We need a maintenance bypass PDU for small server rooms. It's a 19-inch rack strip that feeds five pieces of equipment from a UPS, and lets a technician put them on the utility so he can take the UPS away while everything keeps running. The UPSs are on-line types, in step with the mains, 120 V, with 30 A NEMA L5-30 connections in and out. The strip draws up to 24 A from an L5-30 outlet. The UPS outlet is up to 0.8 m away along the cord, the wall outlet up to 1.5 m. The equipment has ordinary 15 and 20 A plugs, so NEMA 5-20R outlets, protected at 20 A.

The equipment must never notice the changeover: dead for 8 ms at most whatever the technician does with the control, and the two sources never joined. If the control turns, 1 N m is the limit. He has to see that the UPS is live and when he's on bypass, and the unplugged UPS cord must be dead. He only reaches the front. It bolts to EIA-310 posts (482.6 mm overall, hole columns 465.1 mm apart, 450 mm between posts), should fit one 44.45 mm unit, and may go 90 mm behind the posts. He holds it in one hand while driving screws, so 3.2 kg at most with cords. Rooms run from 0 to 40 °C and I don't want a fan. The test lab pulls each cord with 156 N; an outlet must hold a plug with 13 N and release it below 67 N.

We'll sell about 3,000 a year, and it should cost us no more than $120 to make. We have a general sheet-metal and machine shop with presses, welding and painting, moulding machines, and an assembly floor for wiring and circuit boards. Castings, extrusions, springs, turned parts, plating and catalogue electrical parts come from outside.

**Design reasoning**

**What must not happen during 8 ms**

The changeover decides this product, so I start there. Interlocked contactors need some 10 to 30 ms to drop one source and pull in the other, which is too slow. Thyristors are fast enough, but with about 1.2 V lost in each of two poles they give off 24 × 1.2 × 2 = 58 W. That needs a large heat sink in a box without a fan, and their control would eat into the $120. A plain hand-turned cam switch costs little and runs cool, but its break lasts as long as the hand takes. If the cams leave 16° between opening one source and closing the other, 8 ms asks for 2,000°/s, and a hand can stop halfway.

So I keep the cam switch and let a spring throw it. The knob has 35° of free travel, in which it winds a torsion spring. Two sprung detents hold the cams meanwhile. Then jaws on the knob's driver push the star wheel out of its detents, and the spring throws the cams through the rest of their 60°. One source opens at 22° and the other closes at 38°, both after the release at about 14°.

The spring has three coils of 1.7 mm wire on a 19.5 mm mean diameter: 206,000 × 1.7⁴ / (64 × 19.5 × 3) = 460 N mm per radian, or 8 N mm per degree. Set 32° tight, it gives about 0.25 N m at rest and a little over 0.5 N m wound. Each detent spring presses with about 32 N, so that the cams stay put until the jaws drive. I estimate a break of 2 to 3 ms with contact bounce, still to be tested.

**Two poles, two decks**

If only the line were switched, the neutral blade of the unplugged UPS cord would stay connected to the building. I therefore switch both. Each pole has one cam with a follower above and another below, one for each source. A deck for each source and pole would make four decks instead of two and add 2 × 11.6 = 23 mm. The case already goes 74 mm behind the posts and may grow by only 16. The other 7 would come out of the 13 mm behind the switch, where the earth wires cross.

Each follower carries a copper bridge that breaks the circuit at two silver contacts. It travels 2.4 mm, so an open pole has 4.8 mm in all. A closed bridge is pressed by a spring of 2.5 N/mm, shortened from 8.8 to 6.2 mm: 6.5 N. At 30 A the bridge's weakest section, beside its window, is (8.6 − 3.3) × 1.5 = 8 mm², or 3.8 A/mm². The source terminals have 12 mm² at their notches. Line and neutral use the same deck, cam, bridge and follower, so one set of tools serves both poles. The cost aim asks for that.

All housings are moulded in flame-retardant nylon with 30% glass, with pockets open to one side. The detents and followers, which slide, are glass-filled polyester with PTFE: without it, I estimate 2 N m at the knob once the grease is gone, twice the limit. The deck floors run on to 82 mm wide as barriers between the poles' terminals.

**The height I can't get**

From the shaft outward come cam, follower, bridge, spring and wall, 22.5 mm each way. The case becomes 50.8 mm high. In a 43.65 mm body I would lose 2.9 mm each way even after centring the switch. The spring of an open bridge, now 3.8 mm long, would have 0.9 mm, while its four turns of 0.7 mm wire already fill 2.8 mm. I keep the ears to one unit and let the body stand into the unit above. The ears end level with the case's underside, which leaves 0.4 mm to the unit below; 1 mm higher on the case, they would let it reach 0.6 mm into that unit.

**A full face**

Everything that the technician uses sits on the front. Five outlets 27 mm square would need 54 mm of height in two rows, so they stand in one row at 30 mm pitch. Then come two breakers, two lamps, the knob, the UPS cord, the UPS's receptacle and the utility cord. With the plate behind the utility cord, the row runs from 209.5 mm left of the middle to 212.4 mm right, in a body 431.8 mm wide.

A single 20 A breaker can't pass 24 A, so there are two banks: three outlets on the lower breaker, two on the upper. The green lamp lies across the UPS source. The red one lies across the utility through a small switch that the last cam presses in bypass. Their 0.8 mm² leads would have only the supply's 30 A breaker to protect them, so each line lead starts at a ceramic 1 A fuse, crimped into its lug on the switch. The knob points toward the lamp of the chosen source. The receptacle for the UPS input is fed by the utility in both positions.

**Make the outlets, buy the receptacle**

We need 15,000 outlets a year but only 3,000 locking receptacles. The receptacle, breakers, lamps and cords are therefore bought. Tooling our own outlet lets me put the solder tabs in three straight rows, so that one 2.5 mm tinned copper wire joins each pole of a bank: 4.9 mm², 4.1 A/mm² at 20 A. The contacts are stamped brass, tinned. On a 15 A plug, each leaf should press its blade with about 16 N. Two blades then hold 4 × 16 × 0.3 = 19 N.

**Case**

The case has about 0.12 m² of sheet. In 1.2 mm steel that is 1.1 kg, in 2 mm 1.9 kg, which would take the whole from 2.9 to about 3.7 kg and over the limit. I use 1.2 mm, punched, folded and powder coated. A U with 76 mm legs only 51 mm apart fouls an ordinary punch, so the channel has the face and top, and the cover brings bottom, back and ends. Overlaps leave 0.2 mm for two 0.07 mm coats. Each cord hangs on a 2 mm steel plate behind the face.

**Order of assembly**

The switch is stacked from the front housing back and closed by two long screws. Its two bypass terminals, which face the top of the case, are wired on the bench. Cords with their bushings and plates go into the channel first, then the switch and the receptacle. Outlets snap in from the front, and the link wires are threaded and soldered. Breakers, lamps, earth lugs and knob follow. The cover goes on from behind, and the label and ears come last.

**Check against the brief**

- 24 A at 120 V: cords and switch sized for 30 A, each bank for 20 A; temperature rise to be tested.
- Five 5-20R outlets behind 20 A breakers: met.
- Dead time of 8 ms: to be tested, estimated at 2 to 3 ms greased. Without grease it counts as missed, as the cams may stall between sources.
- Sources never joined: not shown. The cams leave 16° between them, but an arc can burn to the current's next zero, up to 8.3 ms, and outlast the break. I must work out whether the four gaps in series quench it sooner, or add arc splitters; to be tested under load.
- Turning effort of 1 N m: to be tested. I estimate 0.7 N m greased. Without grease it counts as missed: plain polyester would take 2 N m, and for the grade with PTFE I have no figure yet.
- Unplugged UPS cord dead: met, with both poles open by about 4.4 mm after play.
- UPS and bypass shown: met, by the green and the red lamp.
- Front access and post sizes: met, 482.6 mm overall, columns 465.1 mm apart, and 435.8 mm over the ears' legs for the 450 mm between posts.
- One rack unit: missed. The body is 6.35 mm too tall and, with 0.4 mm left clear below, stands 6.75 mm in the unit above. Can the buyer keep that unit free?
- Depth: met, 74 mm behind the posts of 90 allowed.
- Mass: to be weighed. I reckon about 2.9 kg with cords against 3.2 kg, but 1.07 kg of that is assumed for cords and plugs.
- Reach: met, with cords of 1.0 and 1.83 m for 0.8 and 1.5 m.
- Cord pull of 156 N: to be tested.
- Plug grip: to be tested. I expect 16 N at the least, on a 20 A plug, against 13 N; the same test must show release below 67 N.
- 40 °C without a fan: to be tested. About 8 W over 0.12 m² at 8 W/m²K is some 8 K. The switch, with its grease stiffer, is to be tried at 0 °C too.
- $120: not costed; quotes and shop times must be summed before release. Shared switch tools, folded sheet and bought low-volume parts serve it.

There are weak spots left. The switch depends on its silicone grease; run dry, the cams may stall between sources until the hand goes on. The PTFE in detents and followers lowers the friction, but a trial must show that the switch keeps to 1 N m and 8 ms without grease; failing that, the detents need rollers. So short a break is safe only with both sources in phase, as the brief states. Two 20 A banks can add up to more than 30 A, so the total relies on the supply's own 30 A breaker, which cords and switch are sized for. And no lamp shows, before the knob is turned, that the utility is present. A third lamp must go straight across it, or he may switch to a dead source.

Besides the other tests and the costing, four things hold up the release: the trial without grease, the arc, the utility lamp and the buyer's answer about the unit above. The model below has no rollers on the detents, no arc splitters and no utility lamp.

design.py (build123d, millimetres) builds the pieces and their assembly, and ends with product, the parts list, where each made piece names the folder of its shop programs. Part 1 of 2:

FILE: design.py
from math import asin, degrees, radians, sin

from build123d import *


DRAFT = 0.6  # degrees, on moulded walls
PLAY, RUN = 0.1, 0.2  # of fixed fits; of moulded running fits and over powder coat

# Case
WIDTH, HEIGHT, DEPTH, SHEET = 431.8, 50.8, 76.2, 1.2
RACK_U = 44.45
UNDERSIDE = RACK_U
MID = UNDERSIDE + HEIGHT / 2
TOP_SCREWS, TOP_SCREW_Y = [-208.5, 208.5], 38
LIP, BACK_SCREWS, BACK_SCREW_Z = 15, [-195, -65, 65, 195], 9.5  # the top wraps over the back
FOOT, CLEAT_FROM, CLEAT_H, CLEAT_SCREW = 19.4, 5.4, 16, (12.4, 10.5)  # the face's lower flange and its end cleats
TAB, TAB_FROM, RELIEF = 13, 30, 3  # on each end of the cover, under the top
INSET = SHEET + RUN  # of a flange that lies inside the other shell, with room for both coats
CLEAT_INSET = SHEET + 2 * RUN  # the cover's ends pass over the cleats
COVER_FROM, COVER_TO, COVER_TOP = SHEET + INSET, DEPTH - INSET - 2 * SHEET, HEIGHT - INSET
STUD_X, STUD_Y, STUD_D, STUD_LENGTH = -100, 54, 4, 18  # earth stud, under the label, in a patch that is masked from the powder
LINER, LINER_Z = (420, 33, 0.25), -4.5
BOND_X, BOND_PATCH = -165, 14  # the cover's own stud, flush in its back, and the bare patch round it
LABEL, LABEL_AT, FILM_R = (114, 48, 0.2), (-68, 36), 2
M3_HEAD, M3_SINK_HOLE, M4_HEAD, M4_SINK_HOLE = 6, 4.3, 7.6, 4.7
M3_CLINCH, M4_CLINCH, CLINCH_SHANK = 4.2, 5.4, 0.9  # holes for self-clinching nuts

RACK_WIDTH, RACK_COLUMNS, RACK_ROWS = 482.6, 465.1, 31.75
EAR_T, EAR_HEIGHT, EAR_LEG, EAR_R = 2, RACK_U - 0.8, 41, 1.5
EAR_WIDTH, EAR_HOLE_X = (RACK_WIDTH - WIDTH) / 2, (RACK_COLUMNS - WIDTH) / 2
EAR_HOLE, EAR_SLOT = 7.5, 11.5
EAR_Z = (EAR_HEIGHT - HEIGHT) / 2  # level with the case's underside, which so clears the unit below
EAR_SCREW_Y, EAR_SCREW_Z = 31, 11

# Face, from its middle
OUTLET_PITCH, OUTLET_CUTOUT = 30, (25.6, 26)
OUTLETS = [-196 + OUTLET_PITCH * i for i in range(5)]
BREAKER_X, BREAKER_Z, BREAKER_THREAD = -32, 11, 11
BREAKER_FLATS, BREAKER_HOLE = 10, (11.4, 10.4)  # double-D, against turning
LAMP_X, LAMP_Z, LAMP_HOLE = 8, 16.25, 6.4
SWITCH_X, SWITCH_SCREW_Z, SWITCH_HOLE, SWITCH_SCREW_HOLE = 42, 15, 12, 4
SOCKET_X, SOCKET_SCREW_X, SOCKET_BOSS, SOCKET_HOLE = 138.4, 30.15, 39.7, 40.4  # NEMA L5-30R
CORDS = [SOCKET_X - 56, SOCKET_X + 56]
CORD_D, CORD_WINDOW, CORD_SCREWS = 14, 30, (28, 33)
PLATE, PLATE_T, PLATE_R, PLATE_COLLAR = (36, 43), 2, 3, 1.2  # cord plate
BUSH_HOLE, BUSH_FLATS, BUSH_TAIL = 22.2, 20, 11

# Heat-staked pins
STAKE_D, STAKE_HEAD, STAKE_H = 2.3, 4, 1

# Outlets: NEMA 5-20R
FLANGE, FLANGE_H, FACE_T, LEAD_IN = 27, 4.5, 2.2, 0.7
BLADE_X, EARTH_Y, BLADE_PITCH, EARTH_OFF = -6, 2.3, 12.7, 11.9
EARTH_X, LINE_Y, NEUTRAL_Y = BLADE_X + EARTH_OFF, EARTH_Y + BLADE_PITCH / 2, EARTH_Y - BLADE_PITCH / 2
SLOT_W, LINE_SLOT, NEUTRAL_SLOT, STEM_SLOT, EARTH_SLOT = 2, 7.2, 8.8, 6.9, 5.3
SLOT_DEEP, SLOT_WALL = 5.1, 1.3  # the live slots run on through collars, for creepage to the face
BOX, BOX_DEEP, ROOM, PARTITION, PARTITION_X = (22.9, 25.6), 23, (20.6, 23.6), 1.3, 0.75
POSTS, POST = [(EARTH_X, 10.4), (1.4, -10.4)], (2.6, 3)
BACK, BACK_T, SLEEVE, SLEEVE_WALL = 25.2, 2, 3, 1.2
WING_T, WING_W, WING_CATCH, WING_GAP, WING_SLOPE = 1.2, 16, 1, 1.35, 0.2  # the tip wedges behind the coated face, too flat to slip
WING_TIP, WING_H = OUTLET_CUTOUT[0] / 2 + WING_CATCH, BOX_DEEP - WING_GAP
CONTACT_T, NECK_W, TAB_W, TAB_DOWN, EYE_D, LINK_DOWN = 1, 3.4, 4.8, 14, 2.7, 11
NECK_OFF, END_TAB, SIDE_TAB, EARTH_ROW = 1.2, 5.3, 3.5, -9
FORK_W, FORK_DEEP = 2.2, 19  # lets the crosswise blade of a 5-20P through
LINK_D, LINK_ENDS = 2.5, (3, 14)
# Clips, with their leaves at +-x: throat and mouth are (gap, depth under the face), tab is (x, y, angle, run)
BLADE_CLIP = dict(width=7.6, y=0, pad=2, throat=(0.3, 8.2), mouth=(2.4, 5.6), forked=True)  # each leaf presses a blade with 16 N
LINE_CLIP = dict(BLADE_CLIP, roots=(-2.3, 4.9), tab=(NECK_OFF, 0, 90, END_TAB))
NEUTRAL_CLIP = dict(BLADE_CLIP, roots=(-4.9, 2.3), tab=(-NECK_OFF, 0, 90, END_TAB))
CROSS_CLIP = dict(width=4.4, y=-5.2, pad=1, throat=(0.3, 9.5), mouth=(2.4, 6.9), forked=False, roots=(-3.5, 3.5), tab=(0, NECK_OFF, 180, SIDE_TAB))
EARTH_CLIP = dict(width=6, y=0, pad=1, throat=(3.5, 4.5), mouth=(4.6, 2.5), forked=False, roots=(-3.5, 3.5), tab=(0, EARTH_Y - EARTH_ROW, 180, SIDE_TAB))
CLIPS = [(LINE_CLIP, Pos(BLADE_X, LINE_Y) * Rot(Z=-90)), (NEUTRAL_CLIP, Pos(BLADE_X, NEUTRAL_Y) * Rot(Z=-90)),
         (CROSS_CLIP, Pos(BLADE_X, NEUTRAL_Y)), (EARTH_CLIP, Pos(EARTH_X, EARTH_Y) * Rot(Z=180))]

# Cam switch, two-pole changeover, break before make; detents, cams and bearings are greased with silicone grease
# The knob winds a spring, which throws the cams over once the detents let go: the break lasts about 2 ms, however slowly the hand turns
THROW, WIND, OVERTRAVEL, RELEASE = 60, 35, 5, 14  # degrees: of the cams, of lost motion, of the knob past its place, of the cams before they snap
KNOB_GAP, KNOB_D, KNOB_DISC, KNOB_STEP, KNOB_H = 4, 27.2, 4, 11, 24
GRIP_W, GRIP_NOSE, GRIP_TAIL, GRIP_DRAFT, KNOB_WALL = 10.6, 6.3, 23.3, 2, 2
KNOB_BORE, KNOB_SEAT, KNOB_RIB = 13, 16.5, (14.5, 15.7)
SHAFT, SHAFT_END, SHAFT_TAP, SHAFT_DRILL, HUB = 6, 15, 9.5, 12, 11
TRAY, TRAY_R, WALL, RIB, FLOOR, POCKET, BEARING_PLAY = (44, 45), 4.6, 2, 1.6, 2.4, 9.2, 0.3
TRAY_EDGE = 0.8  # chamfer that clears the channel's bends
BARRIER = (82, 38)  # the floors run on between the poles' terminals, and keep the lugs from turning
DRIVE_DEEP, DETENT_DEEP, DECK, LEVEL = 16, 10, FLOOR + POCKET, FLOOR + POCKET / 2
DECK_Z = DRIVE_DEEP + DETENT_DEEP
SHAFT_LENGTH = KNOB_BORE + KNOB_GAP + SHEET + SHAFT_END
TIES, TIE_BOSS, SPIGOT, SPIGOT_H, TIE_HOLE, PILOT = [(-17.6, 18.1), (17.6, -18.1)], 8.2, 6, 1.2, 3.7, 2.9
ARM_R, ARM_T, STOP_R, STOP_ANGLE, JAW_R = 18.4, 3, 13.5, 58, 8.3
WHEEL_R, ARM_ROOT = 10.5, 4  # the star wheel's disc and the roots of its arms bear the blow on the stops
DOG_W, WHEEL_DOG, DRIVER_DOG = 5, (12.5, 15), (15.4, ARM_R)
DRIVER_Z, WHEEL_Z = FLOOR + RUN, DRIVE_DEEP - RUN - ARM_T
COIL_WIRE, COIL_R, COIL_TURNS, COIL_PITCH, LEG_BEND, PRELOAD = 1.7, 9.75, 3, 1.75, 2.5, 32  # 0.25 N m at rest, 0.5 wound
LEG_Y = (DOG_W + COIL_WIRE) / 2
LEG_ANGLE = degrees(asin((LEG_Y - LEG_BEND) / (COIL_R + LEG_BEND)))  # where a leg leaves the coil
LEG_FROM, LEG_Z = Vector(COIL_R + LEG_BEND, 0).rotate(Axis.Z, LEG_ANGLE).X, (COIL_TURNS + LEG_ANGLE / 180) * COIL_PITCH / 2
STAR_R, STAR_ROOT, STAR_CORE, NOTCH_ANGLE, CREST_R, JOURNAL = 8, 6, 8, 120, 1, 16.4
DETENT_W, DETENT_L, DETENT_NOSE, DETENT_SHOULDER, DETENT_SEAT, GUIDE_FROM = 10.4, 12, 3, 2.2, 4, 6.8
DETENT_H = DETENT_DEEP - FLOOR - 2 * RUN
CAM_BASE, CAM_R, CAM_DWELL, CAM_FLANK, CAM_T, CAM_HUB, LOBE_R = 4.8, 8.2, 128, 41, 3.5, 9.2, 1.5
PEG_D, PEG_FLAT, PEG_L, PEG_CORE = 7, 1.6, 8, 2.4  # a D peg couples star wheel and cams one way only
SLACK = 0.6  # between the guides and a closed bridge
FOLLOWER_GAP = 1  # between a closed follower and its cam, for the play of terminals and bearings and the wear of the contacts
SLIDER_W, SLIDER_H, SLIDER_L, TONGUE, TONGUE_L = 4, 8.8, 7, 3, 4.2
TERMINAL_T, TERMINAL_W, TERMINAL_FROM, TERMINAL_TO, TERMINAL_COLLAR = 2, 9, 4, 32, 1.8
KEY_X, KEY_R, CLAMP_X, LOOP_X = 19, 1.5, 27, 38
BRIDGE, BRIDGE_T, BRIDGE_WINDOW = (24, 8.6), 1.5, TONGUE + 3 * PLAY  # it rocks onto both contacts
RIVET_X, RIVET_D, RIVET_HEAD, RIVET_SHANK = 8, 7, 1.3, 3
CAM_Z = LEVEL + RUN - CAM_T / 2
CLOSED, OPEN = CAM_BASE + FOLLOWER_GAP, CAM_R  # radius of a follower's nose
BRIDGE_Y = CLOSED + SLIDER_L
TERMINAL_Y = BRIDGE_Y - 2 * RIVET_HEAD - TERMINAL_T / 2
NOTCH = STAR_ROOT + DETENT_NOSE / 2 * (1 / sin(radians(NOTCH_ANGLE / 2)) - 1)  # radius of a detent's nose at rest
CONTACT_SPRING = dict(wire=0.7, outer=8.5, active_coils=2, free_length=8.8)  # 6.5 N on a closed bridge
DETENT_SPRING = dict(wire=1, outer=7, active_coils=4.5, free_length=13.4)  # holds the cams until the jaws drive; 0.7 N m at the knob when greased
SEAT = TRAY[1] / 2 - WALL
NORMAL_FITTED, BYPASS_FITTED, DETENT_FITTED = SEAT - BRIDGE_Y - BRIDGE_T, SEAT - OPEN - SLIDER_L - BRIDGE_T, SEAT - NOTCH - DETENT_SEAT

# Subminiature lever switch for the red lamp, pressed by the last cam's peg; sizes from between its holes
MICRO, MICRO_FOOT, MICRO_PITCH, MICRO_HOLE, MICRO_TABS = (19.8, 10.2, 6.4), 2.9, 9.5, 2.35, [-8, 0.8, 8]  # common, open, closed
LEVER, LEVER_HINGE, LEVER_REST, LEVER_PRESSED, LEVER_TOUCH = (16, 0.3, 3.6), (-8.6, 7.6), 12.5, 3.4, 11
MICRO_ANGLE = -90
FLAT_ANGLE = MICRO_ANGLE + LEVER_REST - 90 + THROW / 2  # the peg's flat faces the lever in NORMAL
MICRO_PLACE = Pos(Z=FLOOR) * Rot(Z=MICRO_ANGLE) * Pos(-Vector(LEVER_HINGE) - Vector(LEVER_TOUCH, (PEG_D + LEVER[1]) / 2).rotate(Axis.Z, LEVER_PRESSED))

# Bought units
BREAKER, BREAKER_COLLAR, BREAKER_TAB_X, BUTTON_TRIP = (29, 14.5, 32), 1.5, 7, 3
BREAKER_NOSE, BREAKER_NOSE_D, BREAKER_WASHER, BUTTON_D, BUTTON_OUT = 6, 8.4, 0.6, 4.6, 9
PUSH_TAB, PUSH_ON_LENGTH = (6.35, 0.8), 19
LAMP_D, LAMP_DEPTH = 7.6, 14
SOCKET_OUT, SOCKET_SLOT_R = 2.5, (10.8, 14.1)
SOCKET_SLOTS, SOCKET_KEY, TWIST = [(67, 113), (-43, 9), (170, 223)], (165, 180), 9  # degrees: line, neutral, earth
SOCKET_D, SOCKET_DEPTH, SOCKET_TERMINAL_R = 42, 26, 13
PLUG_D, PLUG_LENGTH, PLUG_FLUTES = 42, 88, 48
PLUG_BLADES, PLUG_HOOK, PLUG_KEY, BLADE_HOLE, BLADE_HOLE_UP = (21, 21, 24), 7, 11, 3, 5  # line, neutral, earth
PLUGS = [(CORDS[0] - 32, -170), (CORDS[1] + 2, -170)]
LUG_T, LUG_NECK, EARTH_LUGS, TOOTHED = 1, 6, [-45, 10, 65, 230, 155], 0.8
LUG, TWIN_LUG, LAMP_LUG = dict(barrel=5.6, end=14), dict(barrel=6.8, end=15), dict(barrel=3.6, end=11)  # 4-6, 6-10 and 0.5-1 mm2
FUSE_D, FUSE_LENGTH, FUSE_FROM, FUSE_CRANK, FUSE_LEAD = 5.2, 20, 6, 1.5, 0.8  # the lead is cranked, to clear the thick wire beside the fuse
SHAFT_WASHER, M3_LOCK, M4_LOCK, EARTH_NUT = 0.8, 1, 0.9, 3.2

# Middle lines of the bent pieces
CHANNEL_LINE = [(LIP - HEIGHT / 2, DEPTH - SHEET / 2), ((SHEET - HEIGHT) / 2, DEPTH - SHEET / 2), ((SHEET - HEIGHT) / 2, SHEET / 2),
                ((HEIGHT - SHEET) / 2 - INSET, SHEET / 2), ((HEIGHT - SHEET) / 2 - INSET, FOOT)]
CLEAT_LINE = [(WIDTH / 2 - CLEAT_H, INSET + SHEET / 2), ((WIDTH - SHEET) / 2 - CLEAT_INSET, INSET + SHEET / 2), ((WIDTH - SHEET) / 2 - CLEAT_INSET, CLEAT_H)]
END_LINE = [(0, SHEET / 2), ((WIDTH - SHEET) / 2, SHEET / 2), ((WIDTH - SHEET) / 2, COVER_TOP - SHEET / 2), (WIDTH / 2 - TAB, COVER_TOP - SHEET / 2)]
BACK_LINE = [(COVER_FROM, SHEET / 2), (COVER_TO + 1.5 * SHEET, SHEET / 2), (COVER_TO + 1.5 * SHEET, COVER_TOP - SHEET)]
EAR_LINE = [(EAR_T / 2, EAR_LEG), (EAR_T / 2, EAR_T / 2), (EAR_WIDTH, EAR_T / 2)]
LOOP_LINE = [(-TERMINAL_Y, LOOP_X - TERMINAL_FROM), (-TERMINAL_Y, TERMINAL_T / 2), (TERMINAL_Y, TERMINAL_T / 2), (TERMINAL_Y, LOOP_X - TERMINAL_FROM)]
BASE = (Align.CENTER, Align.CENTER, Align.MIN)
HANG = (Align.CENTER, Align.CENTER, Align.MAX)
OUTWARD = (Align.MIN, Align.CENTER)


def clip_line(clip):
    """From one flared tip, over its throat and both roots, to the other tip."""
    face = BOX_DEEP + FLANGE_H - clip["pad"]
    left, right = [[(root, CONTACT_T / 2)] + [(side * (gap + CONTACT_T) / 2, face - deep) for gap, deep in (clip["throat"], clip["mouth"])]
                   for side, root in zip((-1, 1), clip["roots"])]
    return left[::-1] + right


def tab_line(clip):
    """Where a clip's tab starts, and its middle line from there."""
    x, y, angle, run = clip["tab"]
    return Pos(x, y) * Rot(Z=angle), [(0, CONTACT_T / 2), (run, CONTACT_T / 2), (run, -clip["pad"] - TAB_DOWN)]


def strip(line, t):
    """The section of sheet t thick along its middle line, bent at an inside radius of t."""
    with BuildSketch() as section:
        with BuildLine():
            FilletPolyline(*line, radius=1.5 * t)
        trace(line_width=t)
    return section.sketch


def sector(inner, outer, start, end):
    with BuildSketch() as section:
        with BuildLine():
            CenterArc((0, 0), (inner + outer) / 2, start, end - start)
        trace(line_width=outer - inner)
    return section.sketch


def collar(thread, t, high):
    """Adds a tapped collar on the inside of a sheet whose outside lies at z = 0."""
    Cylinder((thread + t) / 2, t + high, align=BASE)
    Cylinder(thread / 2, t + high, align=BASE, mode=Mode.SUBTRACT)


def sink(head, hole, t):
    """Cuts a countersunk hole into a sheet whose outside lies at z = 0."""
    Cone(head / 2, hole / 2, (head - hole) / 2, align=BASE, mode=Mode.SUBTRACT)
    Cylinder(hole / 2, t, align=BASE, mode=Mode.SUBTRACT)


def drafted(section, z, height, angle=DRAFT):
    """A section raised from z, with draft on all its sides."""
    walls = [Solid.extrude(face, (0, 0, height)) for face in section.faces()]
    return [Pos(Z=z) * wall.draft(wall.faces().filter_by(Plane.XY, reverse=True), Plane.XY, angle if height > 0 else -angle) for wall in walls]


def cored_hole(d, height):
    Cone(d / 2, d / 2 + height * radians(DRAFT), height, align=BASE, mode=Mode.SUBTRACT)


def stake(grip, formed):
    """Adds a pin that passes through a piece; its end is then melted down to a head."""
    length = grip if formed else grip + STAKE_H * (STAKE_HEAD / (STAKE_D - PLAY)) ** 2
    Cone(STAKE_D / 2, STAKE_D / 2 - length * radians(DRAFT), length, align=BASE)
    if formed:
        with Locations((0, 0, grip)):
            Cylinder(STAKE_HEAD / 2, STAKE_H, align=BASE)


def double_d(d, flats):
    with BuildSketch() as section:
        Circle(d / 2)
        Rectangle(flats, d, mode=Mode.INTERSECT)
    return section.sketch


def both(x, y):
    return [(x, -y), (x, y)]


# Case

FACE_HOLES = {LAMP_HOLE: both(LAMP_X, LAMP_Z), SWITCH_HOLE: [(SWITCH_X, 0)],
              SWITCH_SCREW_HOLE: both(SWITCH_X, SWITCH_SCREW_Z) + [(SOCKET_X + side * SOCKET_SCREW_X, 0) for side in (-1, 1)],
              SOCKET_HOLE: [(SOCKET_X, 0)], CORD_WINDOW: [(x, 0) for x in CORDS]}
PLATE_HOLES = [spot for side in (-1, 1) for spot in both(side * CORD_SCREWS[0] / 2, CORD_SCREWS[1] / 2)]
FACE_SINKS = [(cord + x, y) for cord in CORDS for x, y in PLATE_HOLES]
# Clinch nuts, each placed on the outside of its sheet with z inward
CLEAT_NUTS = [Pos(side * (WIDTH / 2 - CLEAT_INSET), HEIGHT / 2 - CLEAT_SCREW[1], CLEAT_SCREW[0]) * Rot(Y=-side * 90) for side in (-1, 1)]
COVER_NUTS = [Pos(x, TOP_SCREW_Y, COVER_TOP) * Rot(X=180) for x in TOP_SCREWS] + [Pos(x, DEPTH - INSET, HEIGHT - BACK_SCREW_Z) * Rot(X=90) for x in BACK_SCREWS]
EAR_NUTS = [Pos(side * WIDTH / 2, y, HEIGHT / 2 + EAR_Z + z) * Rot(Y=-side * 90) for side in (-1, 1) for y, z in both(EAR_SCREW_Y, EAR_SCREW_Z)]
BOND_STUD = Pos(BOND_X, DEPTH - INSET, HEIGHT / 2 + LINER_Z) * Rot(X=90)


def make_channel():
    """Face and top; the face lies on z = 0, the top toward -y."""
    # The brake can't fold so deep a U, so the bottom belongs to the cover, with a seam under the face
    with BuildPart() as channel:
        with BuildSketch(Plane.YZ):
            add(strip(CHANNEL_LINE, SHEET))
        extrude(amount=WIDTH / 2)
        with Locations((WIDTH / 2, HEIGHT / 2, 2 * SHEET)):
            Box(2 * (CLEAT_INSET + 2 * SHEET), HEIGHT, FOOT, align=BASE, mode=Mode.SUBTRACT)
        with BuildSketch(Plane.XY.offset(CLEAT_FROM)):
            add(strip([(x, HEIGHT / 2 - z) for x, z in CLEAT_LINE], SHEET))
        extrude(amount=FOOT - CLEAT_FROM)
        mirror(about=Plane.YZ)
        with Locations(*CLEAT_NUTS):
            Cylinder(M3_CLINCH / 2, SHEET, align=BASE, mode=Mode.SUBTRACT)
        with BuildSketch():
            with Locations(*[(x, 0) for x in OUTLETS]):
                Rectangle(*OUTLET_CUTOUT)
            with Locations(*both(BREAKER_X, BREAKER_Z)):
                add(double_d(*BREAKER_HOLE))
            for d, spots in FACE_HOLES.items():
                with Locations(*spots):
                    Circle(d / 2)
        extrude(amount=SHEET, mode=Mode.SUBTRACT)
        with Locations(*FACE_SINKS, *[Pos(x, -HEIGHT / 2, TOP_SCREW_Y) * Rot(X=-90) for x in TOP_SCREWS],
                       *[Pos(x, BACK_SCREW_Z - HEIGHT / 2, DEPTH) * Rot(X=180) for x in BACK_SCREWS]):
            sink(M3_HEAD, M3_SINK_HOLE, SHEET)
        with Locations(Pos(STUD_X, -HEIGHT / 2, STUD_Y) * Rot(X=-90)):
            Cylinder(STUD_D / 2, SHEET, align=BASE, mode=Mode.SUBTRACT)
    return channel.part

def make_cover():
    """Bottom, back and both ends; the bottom lies on z = 0."""
    with BuildPart() as cover:
        with BuildSketch(Plane.XZ.offset(-COVER_TO)):
            add(strip(END_LINE, SHEET))
        extrude(amount=COVER_TO - COVER_FROM)
        with Locations((WIDTH / 2, 0, COVER_TOP - 2 * SHEET)):
            Box(2 * TAB, 2 * TAB_FROM, TAB, align=BASE, mode=Mode.SUBTRACT)
        with BuildSketch(Plane.YZ.offset(WIDTH / 2)):  # the end closes up to the top and to the back
            with Locations((COVER_FROM, COVER_TOP)):
                Rectangle(TAB_FROM - RELIEF - COVER_FROM, 2 * SHEET, align=(Align.MIN, Align.MAX))
            with Locations((COVER_TO, RELIEF)):
                Rectangle(2 * SHEET, COVER_TOP - 2 * SHEET - RELIEF, align=(Align.MIN, Align.MIN))
        extrude(amount=-SHEET)
        with BuildSketch(Plane.YZ):
            add(strip(BACK_LINE, SHEET))
        extrude(amount=WIDTH / 2 - 2 * SHEET)
        with Locations(Pos(WIDTH / 2, *CLEAT_SCREW) * Rot(Y=-90)):
            sink(M3_HEAD, M3_SINK_HOLE, SHEET)
        mirror(about=Plane.YZ)
        for d, places in ((M3_CLINCH, COVER_NUTS), (M4_CLINCH, EAR_NUTS), (STUD_D, [BOND_STUD])):
            with Locations(*places):
                Cylinder(d / 2, SHEET, align=BASE, mode=Mode.SUBTRACT)
    return cover.part


def ear_holes():
    with BuildSketch() as holes:
        with Locations((EAR_HOLE_X, 0)):
            Circle(EAR_HOLE / 2)
        with Locations(*both(EAR_HOLE_X, RACK_ROWS / 2)):
            SlotOverall(EAR_SLOT, EAR_HOLE)
    return holes.sketch

def make_ear():
    with BuildPart() as ear:
        with BuildSketch(Plane.XZ):
            add(strip(EAR_LINE, EAR_T))
        extrude(amount=EAR_HEIGHT / 2, both=True)
        fillet(ear.edges().filter_by(Axis.Z).group_by(Axis.X)[-1] + ear.edges().filter_by(Axis.X).group_by(Axis.Z)[-1], EAR_R)
        extrude(ear_holes(), EAR_T, mode=Mode.SUBTRACT)
        with Locations(*[Pos(EAR_T, y, z) * Rot(Y=-90) for z, y in both(EAR_SCREW_Y, EAR_SCREW_Z)]):
            sink(M4_HEAD, M4_SINK_HOLE, EAR_T)
    return ear.part


def make_cord_plate():
    with BuildPart() as plate:
        with BuildSketch():
            RectangleRounded(*PLATE, PLATE_R)
            add(double_d(BUSH_HOLE, BUSH_FLATS), mode=Mode.SUBTRACT)
        extrude(amount=PLATE_T)
        with Locations(*PLATE_HOLES):
            collar(3, PLATE_T, PLATE_COLLAR)
    return plate.part


def make_film(length, width, t, holes=()):
    """The liner and the rating label."""
    with BuildPart() as film:
        with BuildSketch():
            RectangleRounded(length, width, FILM_R)
            for x in holes:
                with Locations((x, 0)):
                    Circle(BOND_PATCH / 2, mode=Mode.SUBTRACT)
        extrude(amount=t)
    return film.part


# Outlets

TABS = [place * tab_line(clip)[0] * Pos(X=clip["tab"][3]) for clip, place in CLIPS]  # where they pass through the back


def make_outlet_body(formed=True):
    """The flange seats on z = 0."""
    floor, collar_w = FLANGE_H - FACE_T, SLOT_W + 2 * SLOT_WALL
    with BuildPart() as body:
        with BuildSketch(mode=Mode.PRIVATE) as flange:
            RectangleRounded(FLANGE, FLANGE, 0.8)
        add(drafted(flange.sketch, 0, FLANGE_H))
        fillet(body.edges().group_by(Axis.Z)[-1], 0.4)
        Box(BACK, BOX[1], SHEET - 2 * PLAY, align=HANG)  # centres it in the cut-out
        with BuildSketch(mode=Mode.PRIVATE) as box:
            Rectangle(*BOX)
        add(drafted(box.sketch, 0, -BOX_DEEP))
        with BuildSketch(mode=Mode.PRIVATE) as rooms:  # one for each pole
            Rectangle(*ROOM)
            with Locations((PARTITION_X, EARTH_Y)):
                Rectangle(PARTITION, 2 * ROOM[1], mode=Mode.SUBTRACT)
                Rectangle(ROOM[0], PARTITION, align=(Align.MAX, Align.CENTER), mode=Mode.SUBTRACT)
            with Locations(*POSTS):
                Rectangle(*POST, mode=Mode.SUBTRACT)
        add(drafted(rooms.sketch, -BOX_DEEP, BOX_DEEP + floor), mode=Mode.SUBTRACT)
        with BuildSketch(Plane.XY.offset(floor)):  # collars
            with Locations((PARTITION_X, LINE_Y + SLOT_WALL / 2)):
                Rectangle(ROOM[0] / 2 + PARTITION_X, collar_w + SLOT_WALL, align=(Align.MAX, Align.CENTER))
            with Locations((PARTITION_X, NEUTRAL_Y)):
                Rectangle(ROOM[0] / 2 + PARTITION_X, collar_w, align=(Align.MAX, Align.CENTER))
            with Locations((BLADE_X, NEUTRAL_Y)):
                Rectangle(collar_w, ROOM[1] / 2 + NEUTRAL_Y, align=(Align.CENTER, Align.MAX))
        extrude(amount=FACE_T - SLOT_DEEP)
        with BuildSketch(mode=Mode.PRIVATE) as slots:
            with Locations((BLADE_X, LINE_Y)):
                Rectangle(LINE_SLOT, SLOT_W)
            with Locations((BLADE_X, NEUTRAL_Y)):
                Rectangle(NEUTRAL_SLOT, SLOT_W)
                Rectangle(SLOT_W, STEM_SLOT, align=(Align.CENTER, Align.MAX))
            with Locations((EARTH_X, EARTH_Y)):
                Circle(EARTH_SLOT / 2)
                Rectangle(EARTH_SLOT / 2, EARTH_SLOT, align=OUTWARD)
        add(drafted(slots.sketch, FLANGE_H - SLOT_DEEP, SLOT_DEEP, -DRAFT), mode=Mode.SUBTRACT)
        chamfer([e for slot in body.faces().sort_by(Axis.Z)[-1].inner_wires() for e in slot.edges()], LEAD_IN)
        with Locations(*[Pos(x, y, -BOX_DEEP) * Rot(X=180) for x, y in POSTS]):
            stake(BACK_T, formed)
    return body.part


def make_outlet_back():
    # The body stands on z = 0; each contact lies on a pad, with its tab pressed into a sleeve; two wings catch behind the face
    with BuildPart() as back:
        with BuildSketch(Plane.XZ):
            Polygon((BACK / 2 - WING_T, 0), (BACK / 2, 0), (WING_TIP, WING_H - WING_SLOPE), (WING_TIP - WING_T, WING_H), align=None)
        extrude(amount=WING_W / 2, both=True)
        draft(back.faces().filter_by(Axis.Y), Plane.XY, DRAFT)
        mirror(about=Plane.YZ)
        Box(BACK, BACK, BACK_T, align=HANG)
        for clip, place in CLIPS:
            if clip is not NEUTRAL_CLIP:  # which lies on the cross contact
                x, y = clip["tab"][:2]
                start, end = clip["y"] - clip["width"] / 2, max(y + NECK_W / 2, clip["y"] + clip["width"] / 2)
                with Locations(place * Pos(x, (start + end) / 2)):
                    Box(NECK_W - 1, end - start, clip["pad"], align=BASE)
        with Locations(*TABS):
            Box(CONTACT_T + 2 * SLEEVE_WALL, TAB_W + 2 * SLEEVE_WALL, BACK_T + SLEEVE, align=HANG)
            Box(CONTACT_T + PLAY / 2, TAB_W - PLAY, BACK_T + SLEEVE, align=HANG, mode=Mode.SUBTRACT)
        with Locations(*POSTS):
            Cylinder((STAKE_D + PLAY) / 2, BACK_T, align=HANG, mode=Mode.SUBTRACT)
    return back.part


def make_contact(clip):
    # Two leaves grip the faces of a blade or the earth pin; the link runs through the eye of the tab
    start, line = tab_line(clip)
    with BuildPart() as contact:
        with BuildSketch(Plane.XZ.offset(-clip["y"])):
            add(strip(clip_line(clip), CONTACT_T))
        extrude(amount=clip["width"] / 2, both=True)
        if clip["forked"]:
            with BuildSketch(Plane.YZ):
                with Locations((0, BOX_DEEP + FLANGE_H - clip["pad"] - FORK_DEEP)):
                    SlotOverall(FORK_DEEP, FORK_W, rotation=90, align=OUTWARD)
            extrude(amount=BOX_DEEP, both=True, mode=Mode.SUBTRACT)
        else:
            with Locations((0, clip["y"])):
                Box(NECK_W, start.position.Y + NECK_W / 2 - clip["y"], CONTACT_T, align=(Align.CENTER, Align.MIN, Align.MIN))  # tongue
        with BuildSketch(Plane(start * Rot(X=90))):
            add(strip(line, CONTACT_T))
        extrude(amount=NECK_W / 2, both=True)
        with Locations(start * Pos(X=line[-1][0], Z=line[-1][1])):
            Box(CONTACT_T, TAB_W, TAB_DOWN - CONTACT_T / 2, align=BASE)
            with Locations((0, 0, TAB_DOWN - LINK_DOWN)):
                Cylinder(EYE_D / 2, CONTACT_T, rotation=(0, 90, 0), mode=Mode.SUBTRACT)
    return contact.part


def link_length(outlets):
    return (outlets - 1) * OUTLET_PITCH + sum(LINK_ENDS)


def make_link(outlets):
    # A wire through the eyes of the like poles of a bank; the feed wire is wrapped round its end, and all are soldered
    with BuildPart() as link:
        Cylinder(LINK_D / 2, link_length(outlets), align=BASE)
    return link.part


# Cam switch: z runs along the shaft to the rear

def square_bore(tight, mouth):
    """Cuts a bore that fits the shaft at one height and opens toward its mouth."""
    with BuildSketch(mode=Mode.PRIVATE) as square:
        Rectangle(SHAFT + PLAY, SHAFT + PLAY)
    add(drafted(square.sketch, tight, mouth - tight, -DRAFT), mode=Mode.SUBTRACT)


def make_knob():
    """z runs to the front, and the pointer to -x."""
    with BuildPart() as knob:
        with BuildSketch(mode=Mode.PRIVATE) as disc:
            Circle(KNOB_D / 2)
        with BuildSketch(mode=Mode.PRIVATE) as pointer:
            Circle(KNOB_D / 2)
            Rectangle(KNOB_D / 2, GRIP_W, align=(Align.MAX, Align.CENTER), mode=Mode.INTERSECT)
        with BuildSketch(mode=Mode.PRIVATE) as grip:
            with Locations((-GRIP_NOSE, 0)):
                Rectangle(GRIP_NOSE + GRIP_TAIL, GRIP_W, align=(Align.MIN, Align.CENTER))
        for section, height in ((disc, KNOB_DISC), (pointer, KNOB_STEP), (grip, KNOB_H)):
            add(drafted(section.sketch, 0, height, GRIP_DRAFT))
        fillet(knob.edges().group_by(Axis.Z)[-1], 0.7)
        inner = SHAFT / 2 + KNOB_WALL
        for start, end, height in ((inner, KNOB_RIB[0], KNOB_H), (KNOB_RIB[1], GRIP_TAIL - KNOB_WALL, KNOB_H), (KNOB_WALL - KNOB_D / 2, -inner, KNOB_STEP)):
            with BuildSketch(mode=Mode.PRIVATE) as hollow:
                with Locations(((start + end) / 2, 0)):
                    Rectangle(end - start, GRIP_W - 2 * KNOB_WALL)
            add(drafted(hollow.sketch, 0, height - KNOB_WALL, GRIP_DRAFT), mode=Mode.SUBTRACT)
        with BuildSketch():
            Circle(KNOB_D / 2 - KNOB_WALL)
            Rectangle(KNOB_D, GRIP_W, mode=Mode.SUBTRACT)
        extrude(amount=KNOB_DISC - KNOB_WALL, mode=Mode.SUBTRACT)
        square_bore(KNOB_BORE, 0)
        for d, start, end in ((3.3, KNOB_BORE, KNOB_SEAT), (5.9, KNOB_SEAT, KNOB_H)):  # for its screw
            with Locations((0, 0, start)):
                cored_hole(d, end - start)
        with Locations((2.6 - KNOB_D / 2, 0, KNOB_STEP)):
            Box(2.8, 2, 0.4, align=HANG, mode=Mode.SUBTRACT)  # index mark
    return knob.part


def make_shaft():
    # Square bar, tapped at both ends for the screws that hold knob and driver
    with BuildPart() as shaft:
        Box(SHAFT, SHAFT, SHAFT_LENGTH, align=BASE)
        with Locations(Rot(X=180), Pos(Z=SHAFT_LENGTH)):
            Hole(1.5, SHAFT_TAP)
            Hole(1.25, SHAFT_DRILL)
    return shaft.part


def tray_floor(bore, barrier):
    with BuildSketch() as floor:
        RectangleRounded(*TRAY, TRAY_R)
        if barrier:
            RectangleRounded(*BARRIER, TRAY_R)
        Circle(bore / 2, mode=Mode.SUBTRACT)
    return floor.sketch


def tray_walls():
    """The rim and the tie bosses."""
    with BuildSketch() as walls:
        RectangleRounded(*TRAY, TRAY_R)
        offset(amount=-WALL, mode=Mode.SUBTRACT)
        with Locations(*TIES):
            Circle(TIE_BOSS / 2)
    return walls.sketch


def tie_holes(d, height, spigots=True, seats=True):
    """Each tray's spigots sit in the bosses of the one before it."""
    with Locations(*TIES):
        if spigots:
            Cylinder(SPIGOT / 2, SPIGOT_H, align=HANG)
            Cylinder(d / 2, SPIGOT_H, align=HANG, mode=Mode.SUBTRACT)
        cored_hole(d, height)
        if seats:
            with Locations((0, 0, height)):
                Cylinder((SPIGOT + PLAY) / 2, SPIGOT_H + 2 * PLAY, align=HANG, mode=Mode.SUBTRACT)


def make_drive_housing():
    # Bears the driver and takes the panel screws; two hollow blocks stop the arms of driver and star wheel
    near, far = [Vector(r, 0).rotate(Axis.Z, STOP_ANGLE) for r in (STOP_R, ARM_R + SLACK)]
    with BuildPart() as housing:
        extrude(tray_floor(HUB + RUN, barrier=False), FLOOR)
        chamfer(housing.faces().sort_by(Axis.Z)[0].outer_wire().edges(), TRAY_EDGE)
        with BuildSketch(mode=Mode.PRIVATE) as walls:
            Polygon(near, far, (far.X, TRAY[1] / 2), (0, TRAY[1] / 2), (0, near.Y), align=None)
            mirror(about=Plane.YZ)
            offset(amount=-WALL, mode=Mode.SUBTRACT)
            with Locations((0, SWITCH_SCREW_Z)):
                Circle(SWITCH_SCREW_Z - near.Y + PLAY)
            mirror(about=Plane.XZ)
            add(tray_walls())
        add(drafted(walls.sketch, FLOOR, DRIVE_DEEP - FLOOR))
        with Locations(*both(0, SWITCH_SCREW_Z)):
            cored_hole(PILOT, DRIVE_DEEP)
        tie_holes(PILOT, DRIVE_DEEP, spigots=False)
    return housing.part


def make_detent_housing():
    # Bears the star wheel; each detent runs in a channel whose walls are tied to the rim at both ends
    with BuildPart() as housing:
        add(drafted(tray_floor(JOURNAL + RUN, barrier=False), 0, FLOOR))
        with BuildSketch(mode=Mode.PRIVATE) as walls:
            with PolarLocations(GUIDE_FROM, 2, 90):
                Rectangle(SEAT - GUIDE_FROM, DETENT_W + RUN + 2 * WALL, align=OUTWARD)
                Rectangle(WALL, TRAY[0], align=OUTWARD)
                Rectangle(SEAT - GUIDE_FROM, DETENT_W + RUN, align=OUTWARD, mode=Mode.SUBTRACT)
            add(tray_walls())
        add(drafted(walls.sketch, 0, DETENT_DEEP))
        tie_holes(TIE_HOLE, DETENT_DEEP)
    return housing.part


def make_deck():
    # One pole: two double-break contacts
    rib_from, slot, guide = BRIDGE[0] / 2 + 2, TERMINAL_T + PLAY, (CAM_R + RUN, BRIDGE_Y - SLACK)
    with BuildPart() as deck:
        add(drafted(tray_floor(CAM_HUB + BEARING_PLAY, barrier=True), 0, FLOOR))
        with BuildSketch(mode=Mode.PRIVATE) as walls:
            add(tray_walls())
            with GridLocations(SLIDER_W + RUN + RIB, sum(guide), 2, 2):  # guides for the sliders
                Rectangle(RIB, guide[1] - guide[0])
            with GridLocations(rib_from + TRAY[0] / 2, 2 * TERMINAL_Y, 2, 2):  # terminal slots
                Rectangle(TRAY[0] / 2 - rib_from, slot + 2 * RIB)
                Rectangle(TRAY[0] / 2 - rib_from, slot, mode=Mode.SUBTRACT)
            with GridLocations(CONTACT_SPRING["outer"] + 3 * PLAY + RIB, 2 * SEAT, 2, 2):  # spring seats
                Rectangle(RIB, 3)
        add(drafted(walls.sketch, 0, DECK))
        with Locations((0, 0, FLOOR)), GridLocations(2 * KEY_X, 2 * TERMINAL_Y, 2, 2):
            Cylinder(KEY_R - PLAY / 2, slot + RIB, arc_size=180, rotation=(90, 0, 0), align=(Align.CENTER, Align.MIN, Align.CENTER))  # keys for the terminals
        tie_holes(TIE_HOLE, DECK)
    return deck.part


def make_rear_cap(formed=True):
    # Closes the last deck, bears its cam and carries the lamp switch
    with BuildPart() as cap:
        extrude(tray_floor(PEG_D + BEARING_PLAY, barrier=True), FLOOR)
        tie_holes(TIE_HOLE, FLOOR, seats=False)
        with Locations(MICRO_PLACE), GridLocations(MICRO_PITCH, 0, 2, 1):
            stake(MICRO[2], formed)
    return cap.part


def hub(d, z, start, end):
    """Adds a hub that is drafted both ways from z."""
    with Locations((0, 0, z)):
        Cone(d / 2, d / 2 - (end - z) * radians(DRAFT), end - z, align=BASE)
        Cone(d / 2 - (z - start) * radians(DRAFT), d / 2, z - start, align=HANG)


def arms(overtravel):
    """A disc with two arms that swing between the housing's stops."""
    half = STOP_ANGLE - THROW / 2 - overtravel
    with BuildSketch() as plate:
        Circle(JAW_R)
        with PolarLocations(0, 2):
            add(sector(HUB / 2, ARM_R, -half, half))
    return plate.sketch


def teeth(angle, inner, dog):
    """A dog between the spring's legs, and two jaws inside its coil that drive outright at the end of the lost motion."""
    with BuildSketch() as section:
        with PolarLocations(0, 2, angle):
            add(sector(inner, JAW_R, (WIND - 90) / 2, (90 - WIND) / 2))
        with Locations((dog[0], 0)):
            Rectangle(dog[1] - dog[0], DOG_W, align=OUTWARD)
        Circle(ARM_R, mode=Mode.INTERSECT)
    return section.sketch


def peg(z, play=0, mode=Mode.ADD):
    """Adds a D peg, or cuts its socket; the root is round, and runs in the cap."""
    with BuildSketch(mode=Mode.PRIVATE) as flatted:
        Circle(PEG_D / 2 + play)
        with PolarLocations(PEG_FLAT + play, 1, FLAT_ANGLE):
            Rectangle(PEG_D, PEG_D, align=OUTWARD, mode=Mode.SUBTRACT)
    add(drafted(flatted.sketch, z, PEG_L + 4 * play), mode=mode)
    with Locations((0, 0, z)):
        Cylinder(PEG_D / 2 + play, FLOOR + RUN + 4 * play, align=BASE, mode=mode)


def peg_core(z, depth):
    with Locations((0, 0, z + PEG_L - depth)), PolarLocations((PEG_FLAT - PEG_D / 2) / 2, 1, FLAT_ANGLE):
        cored_hole(PEG_CORE, depth)


def make_driver():
    # Turns with the knob and winds the spring
    nose = PLAY / 2 - SHEET - KNOB_GAP
    with BuildPart() as driver:
        extrude(Pos(Z=DRIVER_Z) * arms(OVERTRAVEL), ARM_T)
        add(drafted(teeth(45, SHAFT / 2, DRIVER_DOG), DRIVER_Z + ARM_T, WHEEL_Z - RUN - DRIVER_Z - ARM_T))
        hub(HUB, DRIVER_Z, nose, SHAFT_END)
        square_bore(DRIVER_Z, nose)
        square_bore(DRIVER_Z, SHAFT_END)
    return driver.part

def make_drive_spring():
    # Its crossed legs straddle both dogs, so that it is wound tighter either way
    with BuildPart() as spring:
        with BuildLine() as leg:
            Line((ARM_R, LEG_Y), (LEG_FROM, LEG_Y))
            JernArc((LEG_FROM, LEG_Y), (-1, 0), LEG_BEND, 90 + LEG_ANGLE)
        with BuildSketch(Plane.YZ.offset(ARM_R)):
            with Locations((LEG_Y, 0)):
                Circle(COIL_WIRE / 2)
        rear_leg = Pos(Z=LEG_Z) * sweep(path=leg.line, mode=Mode.PRIVATE)
        add([rear_leg, Rot(X=180) * rear_leg])
        with BuildSketch():
            Circle(COIL_R + COIL_WIRE / 2 + PLAY / 5)
            Circle(COIL_R - COIL_WIRE / 2 - PLAY / 5, mode=Mode.SUBTRACT)
        extrude(amount=LEG_Z + COIL_WIRE / 2 + PLAY / 5, both=True)
    return spring.part


def make_star_wheel():
    # The spring drives its dog, the detents lie in its notches, and its peg turns the cams
    star_z, recess = DRIVE_DEEP + FLOOR - RUN, SHAFT_END + SHAFT_WASHER + BEARING_PLAY - WHEEL_Z
    with BuildPart() as wheel:
        with BuildSketch(Plane.XY.offset(WHEEL_Z)) as plate:
            add(arms(0))
            Circle(WHEEL_R)
            fillet([v for v in plate.vertices() if Vector(v).length < STOP_R], ARM_ROOT)
        extrude(amount=ARM_T)
        add(drafted(teeth(135, (HUB + BEARING_PLAY) / 2, WHEEL_DOG), WHEEL_Z, DRIVER_Z + ARM_T + RUN - WHEEL_Z))
        with Locations((0, 0, WHEEL_Z)):
            Cylinder(JOURNAL / 2, star_z - WHEEL_Z, align=BASE)
        with BuildSketch(mode=Mode.PRIVATE) as star:
            Circle(STAR_R)
            with PolarLocations(STAR_ROOT, 360 // THROW):
                Polygon((0, 0), *[Vector(STAR_R / 2, 0).rotate(Axis.Z, side * NOTCH_ANGLE / 2) for side in (-1, 1)], align=None, mode=Mode.SUBTRACT)
            fillet([v for v in star.vertices() if Vector(v).length > STAR_R - PLAY], CREST_R)
        add(drafted(star.sketch, star_z, DECK_Z - RUN - star_z))
        peg(DECK_Z - RUN)
        for d, depth in ((HUB, recess), (STAR_CORE, DECK_Z - RUN - ARM_T - WHEEL_Z)):  # bears the driver, clears its screw
            with Locations(Pos(Z=WHEEL_Z + depth) * Rot(X=180)):
                cored_hole(d, depth)
        peg_core(DECK_Z - RUN, PEG_L + ARM_T)
    return wheel.part


def make_cam():
    # Spiral flanks: one source opens at 22 degrees of the throw and the other closes at 38, both within the snap
    top, middle, foot, *other = [Vector(r, 0).rotate(Axis.Z, side * (CAM_DWELL + step * CAM_FLANK) / 2)
                                 for side in (1, -1) for step, r in enumerate((CAM_R, (CAM_R + CAM_BASE) / 2, CAM_BASE))]
    with BuildPart() as cam:
        with BuildSketch(mode=Mode.PRIVATE) as lobe:
            with BuildLine():
                ThreePointArc(other[0], (CAM_R, 0), top)
                ThreePointArc(top, middle, foot)
                ThreePointArc(foot, (-CAM_BASE, 0), other[2])
                ThreePointArc(*other)
            make_face()
            fillet(lobe.vertices().group_by(Axis.X)[-1], LOBE_R)
        add(drafted(lobe.sketch, CAM_Z, CAM_T))
        hub(CAM_HUB, CAM_Z, 0, DECK)
        peg(DECK)
        peg(0, PLAY / 2, Mode.SUBTRACT)
        peg_core(DECK, DECK)
    return cam.part

def make_detent():
    # Its nose lies at x = 0, and its spring between its skirts
    with BuildPart() as detent:
        with BuildSketch(mode=Mode.PRIVATE) as body:
            SlotOverall(DETENT_L, DETENT_NOSE, align=OUTWARD)
            with Locations((DETENT_SHOULDER, 0)):
                Rectangle(DETENT_L - DETENT_SHOULDER, DETENT_W, align=OUTWARD)
            with Locations((DETENT_SEAT, 0)):
                Rectangle(DETENT_L, DETENT_SPRING["outer"] + 3 * PLAY, align=OUTWARD, mode=Mode.SUBTRACT)
        add(drafted(body.sketch, 0, DETENT_H / 2))
        mirror(about=Plane.XY)
    return detent.part


def make_slider():
    # Cam follower: its nose lies at x = 0, its tongue carries bridge and spring
    with BuildPart() as slider:
        with BuildSketch(mode=Mode.PRIVATE) as body:
            SlotOverall(2 * SLIDER_L, SLIDER_W, align=(Align.MIN, Align.CENTER))
            Rectangle(SLIDER_L, SLIDER_W, align=(Align.MIN, Align.CENTER), mode=Mode.INTERSECT)
        add(drafted(body.sketch, 0, SLIDER_H / 2))
        mirror(about=Plane.XY)
        with Locations((SLIDER_L, 0)):
            Box(2 * TONGUE_L, TONGUE, TONGUE)
    return slider.part


def make_bridge():
    # Carries the two moving contacts
    with BuildPart() as bridge:
        with BuildSketch():
            RectangleRounded(*BRIDGE, BRIDGE_T)
            Rectangle(BRIDGE_WINDOW, BRIDGE_WINDOW, mode=Mode.SUBTRACT)
            with Locations((-RIVET_X, 0), (RIVET_X, 0)):
                Circle(RIVET_SHANK / 2, mode=Mode.SUBTRACT)
        extrude(amount=BRIDGE_T)
    return bridge.part


def make_source_terminal():
    # x is measured from the shaft; the clamp screw stands on z = 0
    with BuildPart() as terminal:
        with BuildSketch():
            with Locations((TERMINAL_FROM, 0)):
                RectangleRounded(TERMINAL_TO - TERMINAL_FROM, TERMINAL_W, TERMINAL_T, align=(Align.MIN, Align.CENTER))
            with Locations((RIVET_X, 0)):
                Circle(RIVET_SHANK / 2, mode=Mode.SUBTRACT)
            with Locations(*both(KEY_X, TERMINAL_W / 2)):
                Circle(KEY_R, mode=Mode.SUBTRACT)
        extrude(amount=TERMINAL_T)
        with Locations((CLAMP_X, 0)):
            collar(4, TERMINAL_T, TERMINAL_COLLAR)
    return terminal.part


def make_load_terminal():
    # Both load contacts and their link in one piece; the clamp screw stands on the lower leg
    with BuildPart() as terminal:
        with BuildSketch(Plane.XZ):
            add(strip(LOOP_LINE, TERMINAL_T))
        extrude(amount=TERMINAL_W / 2, both=True)
        fillet(terminal.edges().filter_by(Axis.X).group_by(Axis.Z)[-1], TERMINAL_T)
        with BuildSketch(Plane.YZ):
            with Locations((0, LOOP_X - RIVET_X)):
                Circle(RIVET_SHANK / 2)
            with Locations(*[(side * TERMINAL_W / 2, LOOP_X - KEY_X) for side in (-1, 1)]):
                Circle(KEY_R)
        extrude(amount=LOOP_X, both=True, mode=Mode.SUBTRACT)
        with Locations(Pos(TERMINAL_Y + TERMINAL_T / 2, 0, LOOP_X - CLAMP_X) * Rot(Y=-90)):
            collar(4, TERMINAL_T, TERMINAL_COLLAR)
    return terminal.part


def make_spring(coil, fitted):
    with BuildPart() as spring:
        Cylinder(coil["outer"] / 2, fitted, align=BASE)
        Hole(coil["outer"] / 2 - coil["wire"])
    return spring.part


# Bought parts

def turned(*profile):
    with BuildPart() as part:
        with BuildSketch(Plane.XZ):
            Polygon(*profile, align=None)
        revolve(axis=Axis.Z)
    return part.part


def cross_recess(d, top):
    with Locations(Pos(Z=top) * Rot(Z=45)), PolarLocations(0, 2, angular_range=180):
        Box(1.05 * d, 0.25 * d, 0.33 * d, align=HANG, mode=Mode.SUBTRACT)


def make_pan_screw(d, length, head, high, point=0.4):
    with BuildPart() as screw:
        Cylinder(head / 2, high, align=BASE)
        fillet(screw.edges().group_by(Axis.Z)[-1], 0.55 * high)
        add(turned((0, 0), (0, -length), (max(d / 2 - point, 0.35), -length), (d / 2, point - length), (d / 2, 0)))
        cross_recess(d, high)
    return screw.part


def make_flat_screw(d, length, head, high):
    with BuildPart() as screw:
        add(turned((0, 0), (0, -length), (d / 2, -length), (d / 2, -high), (head / 2 - high, -high), (head / 2, 0)))
        cross_recess(d, 0)
    return screw.part


def make_washer(bore, d, t):
    return turned((bore / 2, 0), (d / 2, 0), (d / 2, t), (bore / 2, t))


def make_nut(thread, flats, t):
    with BuildPart() as nut:
        with BuildSketch():
            RegularPolygon(flats / 2, 6, major_radius=False)
        extrude(amount=t)
        add(turned((thread / 2, 0), (flats / 2, 0), (flats / 2 + t, t / 2), (flats / 2, t), (thread / 2, t)), mode=Mode.INTERSECT)
    return nut.part


def make_clinch_nut(thread, shank, d, high):
    return turned((thread / 2, -CLINCH_SHANK), (shank / 2, -CLINCH_SHANK), (shank / 2, 0), (d / 2, 0), (d / 2, high), (thread / 2, high))


def make_stud():
    return turned((0, 0), (STUD_D / 2, 0), (STUD_D / 2, STUD_LENGTH - 0.5), (STUD_D / 2 - 0.5, STUD_LENGTH), (0, STUD_LENGTH))


def make_rivet(grip):
    """As set: the silver head stands on z = 0."""
    shank, tail = RIVET_SHANK / 2, -grip - 0.8
    return turned((0, RIVET_HEAD), (0, tail), (1.5 * shank, tail), (1.5 * shank, -grip), (shank, -grip), (shank, 0),
                  (RIVET_D / 2, 0), (RIVET_D / 2, RIVET_HEAD - 0.3), (shank, RIVET_HEAD))


def make_lug(barrel, end):
    with BuildPart() as lug:
        with BuildSketch():
            Circle(4)
            Rectangle(LUG_NECK + 1, 0.8 * barrel, align=OUTWARD)
            Circle(2.15, mode=Mode.SUBTRACT)
        extrude(amount=LUG_T)
        with Locations(Pos(end, 0, barrel / 2 + PLAY) * Rot(Y=-90)):
            add(make_washer(barrel - 2 * LUG_T, barrel, end - LUG_NECK))
    return lug.part


def make_lamp_fuse():
    """Its lead is doubled in the barrel of a lamp lug, whose mouth lies at x = 0."""
    with BuildPart() as fuse:
        with Locations(Pos(X=LUG_NECK - LAMP_LUG["end"]) * Rot(Y=90)):
            Cylinder(LAMP_LUG["barrel"] / 2 - LUG_T, LAMP_LUG["end"] - LUG_NECK, align=BASE)
        with BuildSketch():
            add(strip([(-1, 0), (2, 0), (4, FUSE_CRANK), (FUSE_FROM + 1, FUSE_CRANK)], FUSE_LEAD))
        extrude(amount=FUSE_LEAD / 2, both=True)
        with Locations(Pos(FUSE_FROM, FUSE_CRANK) * Rot(Y=90)):
            Cylinder(FUSE_D / 2, FUSE_LENGTH, align=BASE)
    return fuse.part


def make_lamp_switch():
    with BuildPart() as case:
        with Locations((0, -MICRO_FOOT)):
            Box(*MICRO, align=(Align.CENTER, Align.MIN, Align.MIN))
        chamfer(case.edges().filter_by(Axis.Z), 0.4)
        with GridLocations(MICRO_PITCH, 0, 2, 1):
            Hole(MICRO_HOLE / 2)
        with Locations((*LEVER_HINGE, MICRO[2] / 2)):
            Cylinder(0.65, LEVER[2] + RUN, mode=Mode.SUBTRACT)
    return case.part


def make_lamp_switch_lever():
    with BuildPart() as lever:
        with Locations(Pos(*LEVER_HINGE, MICRO[2] / 2) * Rot(Z=LEVER_REST)):
            Cylinder(0.6, LEVER[2])
            Box(*LEVER, align=(Align.MIN, Align.CENTER, Align.CENTER))
    return lever.part


def make_lamp_switch_tab():
    with BuildPart() as tab:
        Box(3.2, 0.5, 6.4, align=BASE)
        with Locations(Pos(Z=4.2) * Rot(X=90)):
            Hole(0.8)
    return tab.part


def make_breaker():
    """The face lies on z = 0."""
    with BuildPart() as breaker:
        with Locations((0, 0, -SHEET - BREAKER_COLLAR)):
            Box(*BREAKER, align=HANG)
            fillet(breaker.edges().filter_by(Axis.Z), 1.5)
            Cylinder(BREAKER_NOSE_D / 2, BREAKER_COLLAR + SHEET + BREAKER_NOSE, align=BASE)
        with Locations((0, 0, BREAKER_NOSE)):
            Hole(BUTTON_D / 2 + PLAY, BREAKER_NOSE + BUTTON_TRIP)
    return breaker.part


def make_breaker_bushing():
    bore, r, collar_r, back = BREAKER_NOSE_D / 2, BREAKER_THREAD / 2, BREAKER[1] / 2, -SHEET - BREAKER_COLLAR
    with BuildPart() as bushing:
        add(turned((bore, back), (r, back), (r, BREAKER_NOSE - 0.5), (r - 0.5, BREAKER_NOSE), (bore, BREAKER_NOSE)))
        Box(BREAKER_FLATS, BREAKER_THREAD, 2 * BREAKER_NOSE, mode=Mode.INTERSECT)
        add(turned((bore, back), (collar_r, back), (collar_r, -SHEET), (bore, -SHEET)))
    return bushing.part


def make_breaker_button():
    with BuildPart() as button:
        with Locations((0, 0, BUTTON_OUT)):
            Cylinder(BUTTON_D / 2, BUTTON_OUT + BUTTON_TRIP, align=HANG)
        fillet(button.edges().group_by(Axis.Z)[-1], 0.6)
    return button.part


def make_breaker_tab():
    with BuildPart() as tab:
        Box(*PUSH_TAB, 8, align=BASE)
    return tab.part


def make_push_on():
    with BuildPart() as push_on:
        Box(9, 4.6, 11, align=BASE)
        Cylinder(2.8, PUSH_ON_LENGTH, align=BASE)
        Box(PUSH_TAB[0] + PLAY, PUSH_TAB[1] - 0.06, 9, align=BASE, mode=Mode.SUBTRACT)
    return push_on.part


def make_lamp():
    """A ringed lens on a barrel whose barb snaps behind the face."""
    barrel = LAMP_HOLE / 2 - PLAY
    return turned((0, 2.8), (0, -LAMP_DEPTH), (barrel - 0.4, -LAMP_DEPTH), (barrel + 0.45, -SHEET - RUN), (barrel, -SHEET - RUN), (barrel, 0),
                  (LAMP_D / 2, 0), (LAMP_D / 2, 1.6), (3, 2.4), (2.5, 2.1), (1.8, 2.7), (1.3, 2.4))


def socket_slots(twist=0):
    with BuildSketch() as slots:
        for start, end in SOCKET_SLOTS:
            add(sector(*SOCKET_SLOT_R, start - twist, end))
        add(sector(SOCKET_SLOT_R[0] - 2, SOCKET_SLOT_R[0] + 1, SOCKET_KEY[0] - twist, SOCKET_KEY[1]))
    return slots.sketch


def make_socket_face():
    r, ring = SOCKET_BOSS / 2, SOCKET_SLOT_R[1] + 0.7
    with BuildPart() as face:
        add(turned((0, SOCKET_OUT), (0, -2 * SHEET), (r, -2 * SHEET), (r, SOCKET_OUT - 0.5), (r - 0.5, SOCKET_OUT),
                   (ring + 0.3, SOCKET_OUT), (ring, SOCKET_OUT - 0.3), (ring - 0.3, SOCKET_OUT)))
        extrude(socket_slots(), SOCKET_OUT, both=True, mode=Mode.SUBTRACT)
    return face.part


def make_socket_base():
    with BuildPart() as base:
        with Locations((0, 0, -2 * SHEET)):
            Cylinder(SOCKET_D / 2, SOCKET_DEPTH - 2 * SHEET, align=HANG)
        extrude(socket_slots(TWIST), 3 - SOCKET_DEPTH, mode=Mode.SUBTRACT)
    return base.part

def make_socket_strap():
    with BuildPart() as strap:
        with BuildSketch(Plane.XY.offset(-SHEET)):
            RectangleRounded(2 * SOCKET_SCREW_X + 10, 16, 3)
            Circle(SOCKET_D / 2)
            Circle(SOCKET_BOSS / 2, mode=Mode.SUBTRACT)
            with Locations((-SOCKET_SCREW_X, 0), (SOCKET_SCREW_X, 0)):
                Circle(1.75, mode=Mode.SUBTRACT)
        extrude(amount=-SHEET)
    return strap.part
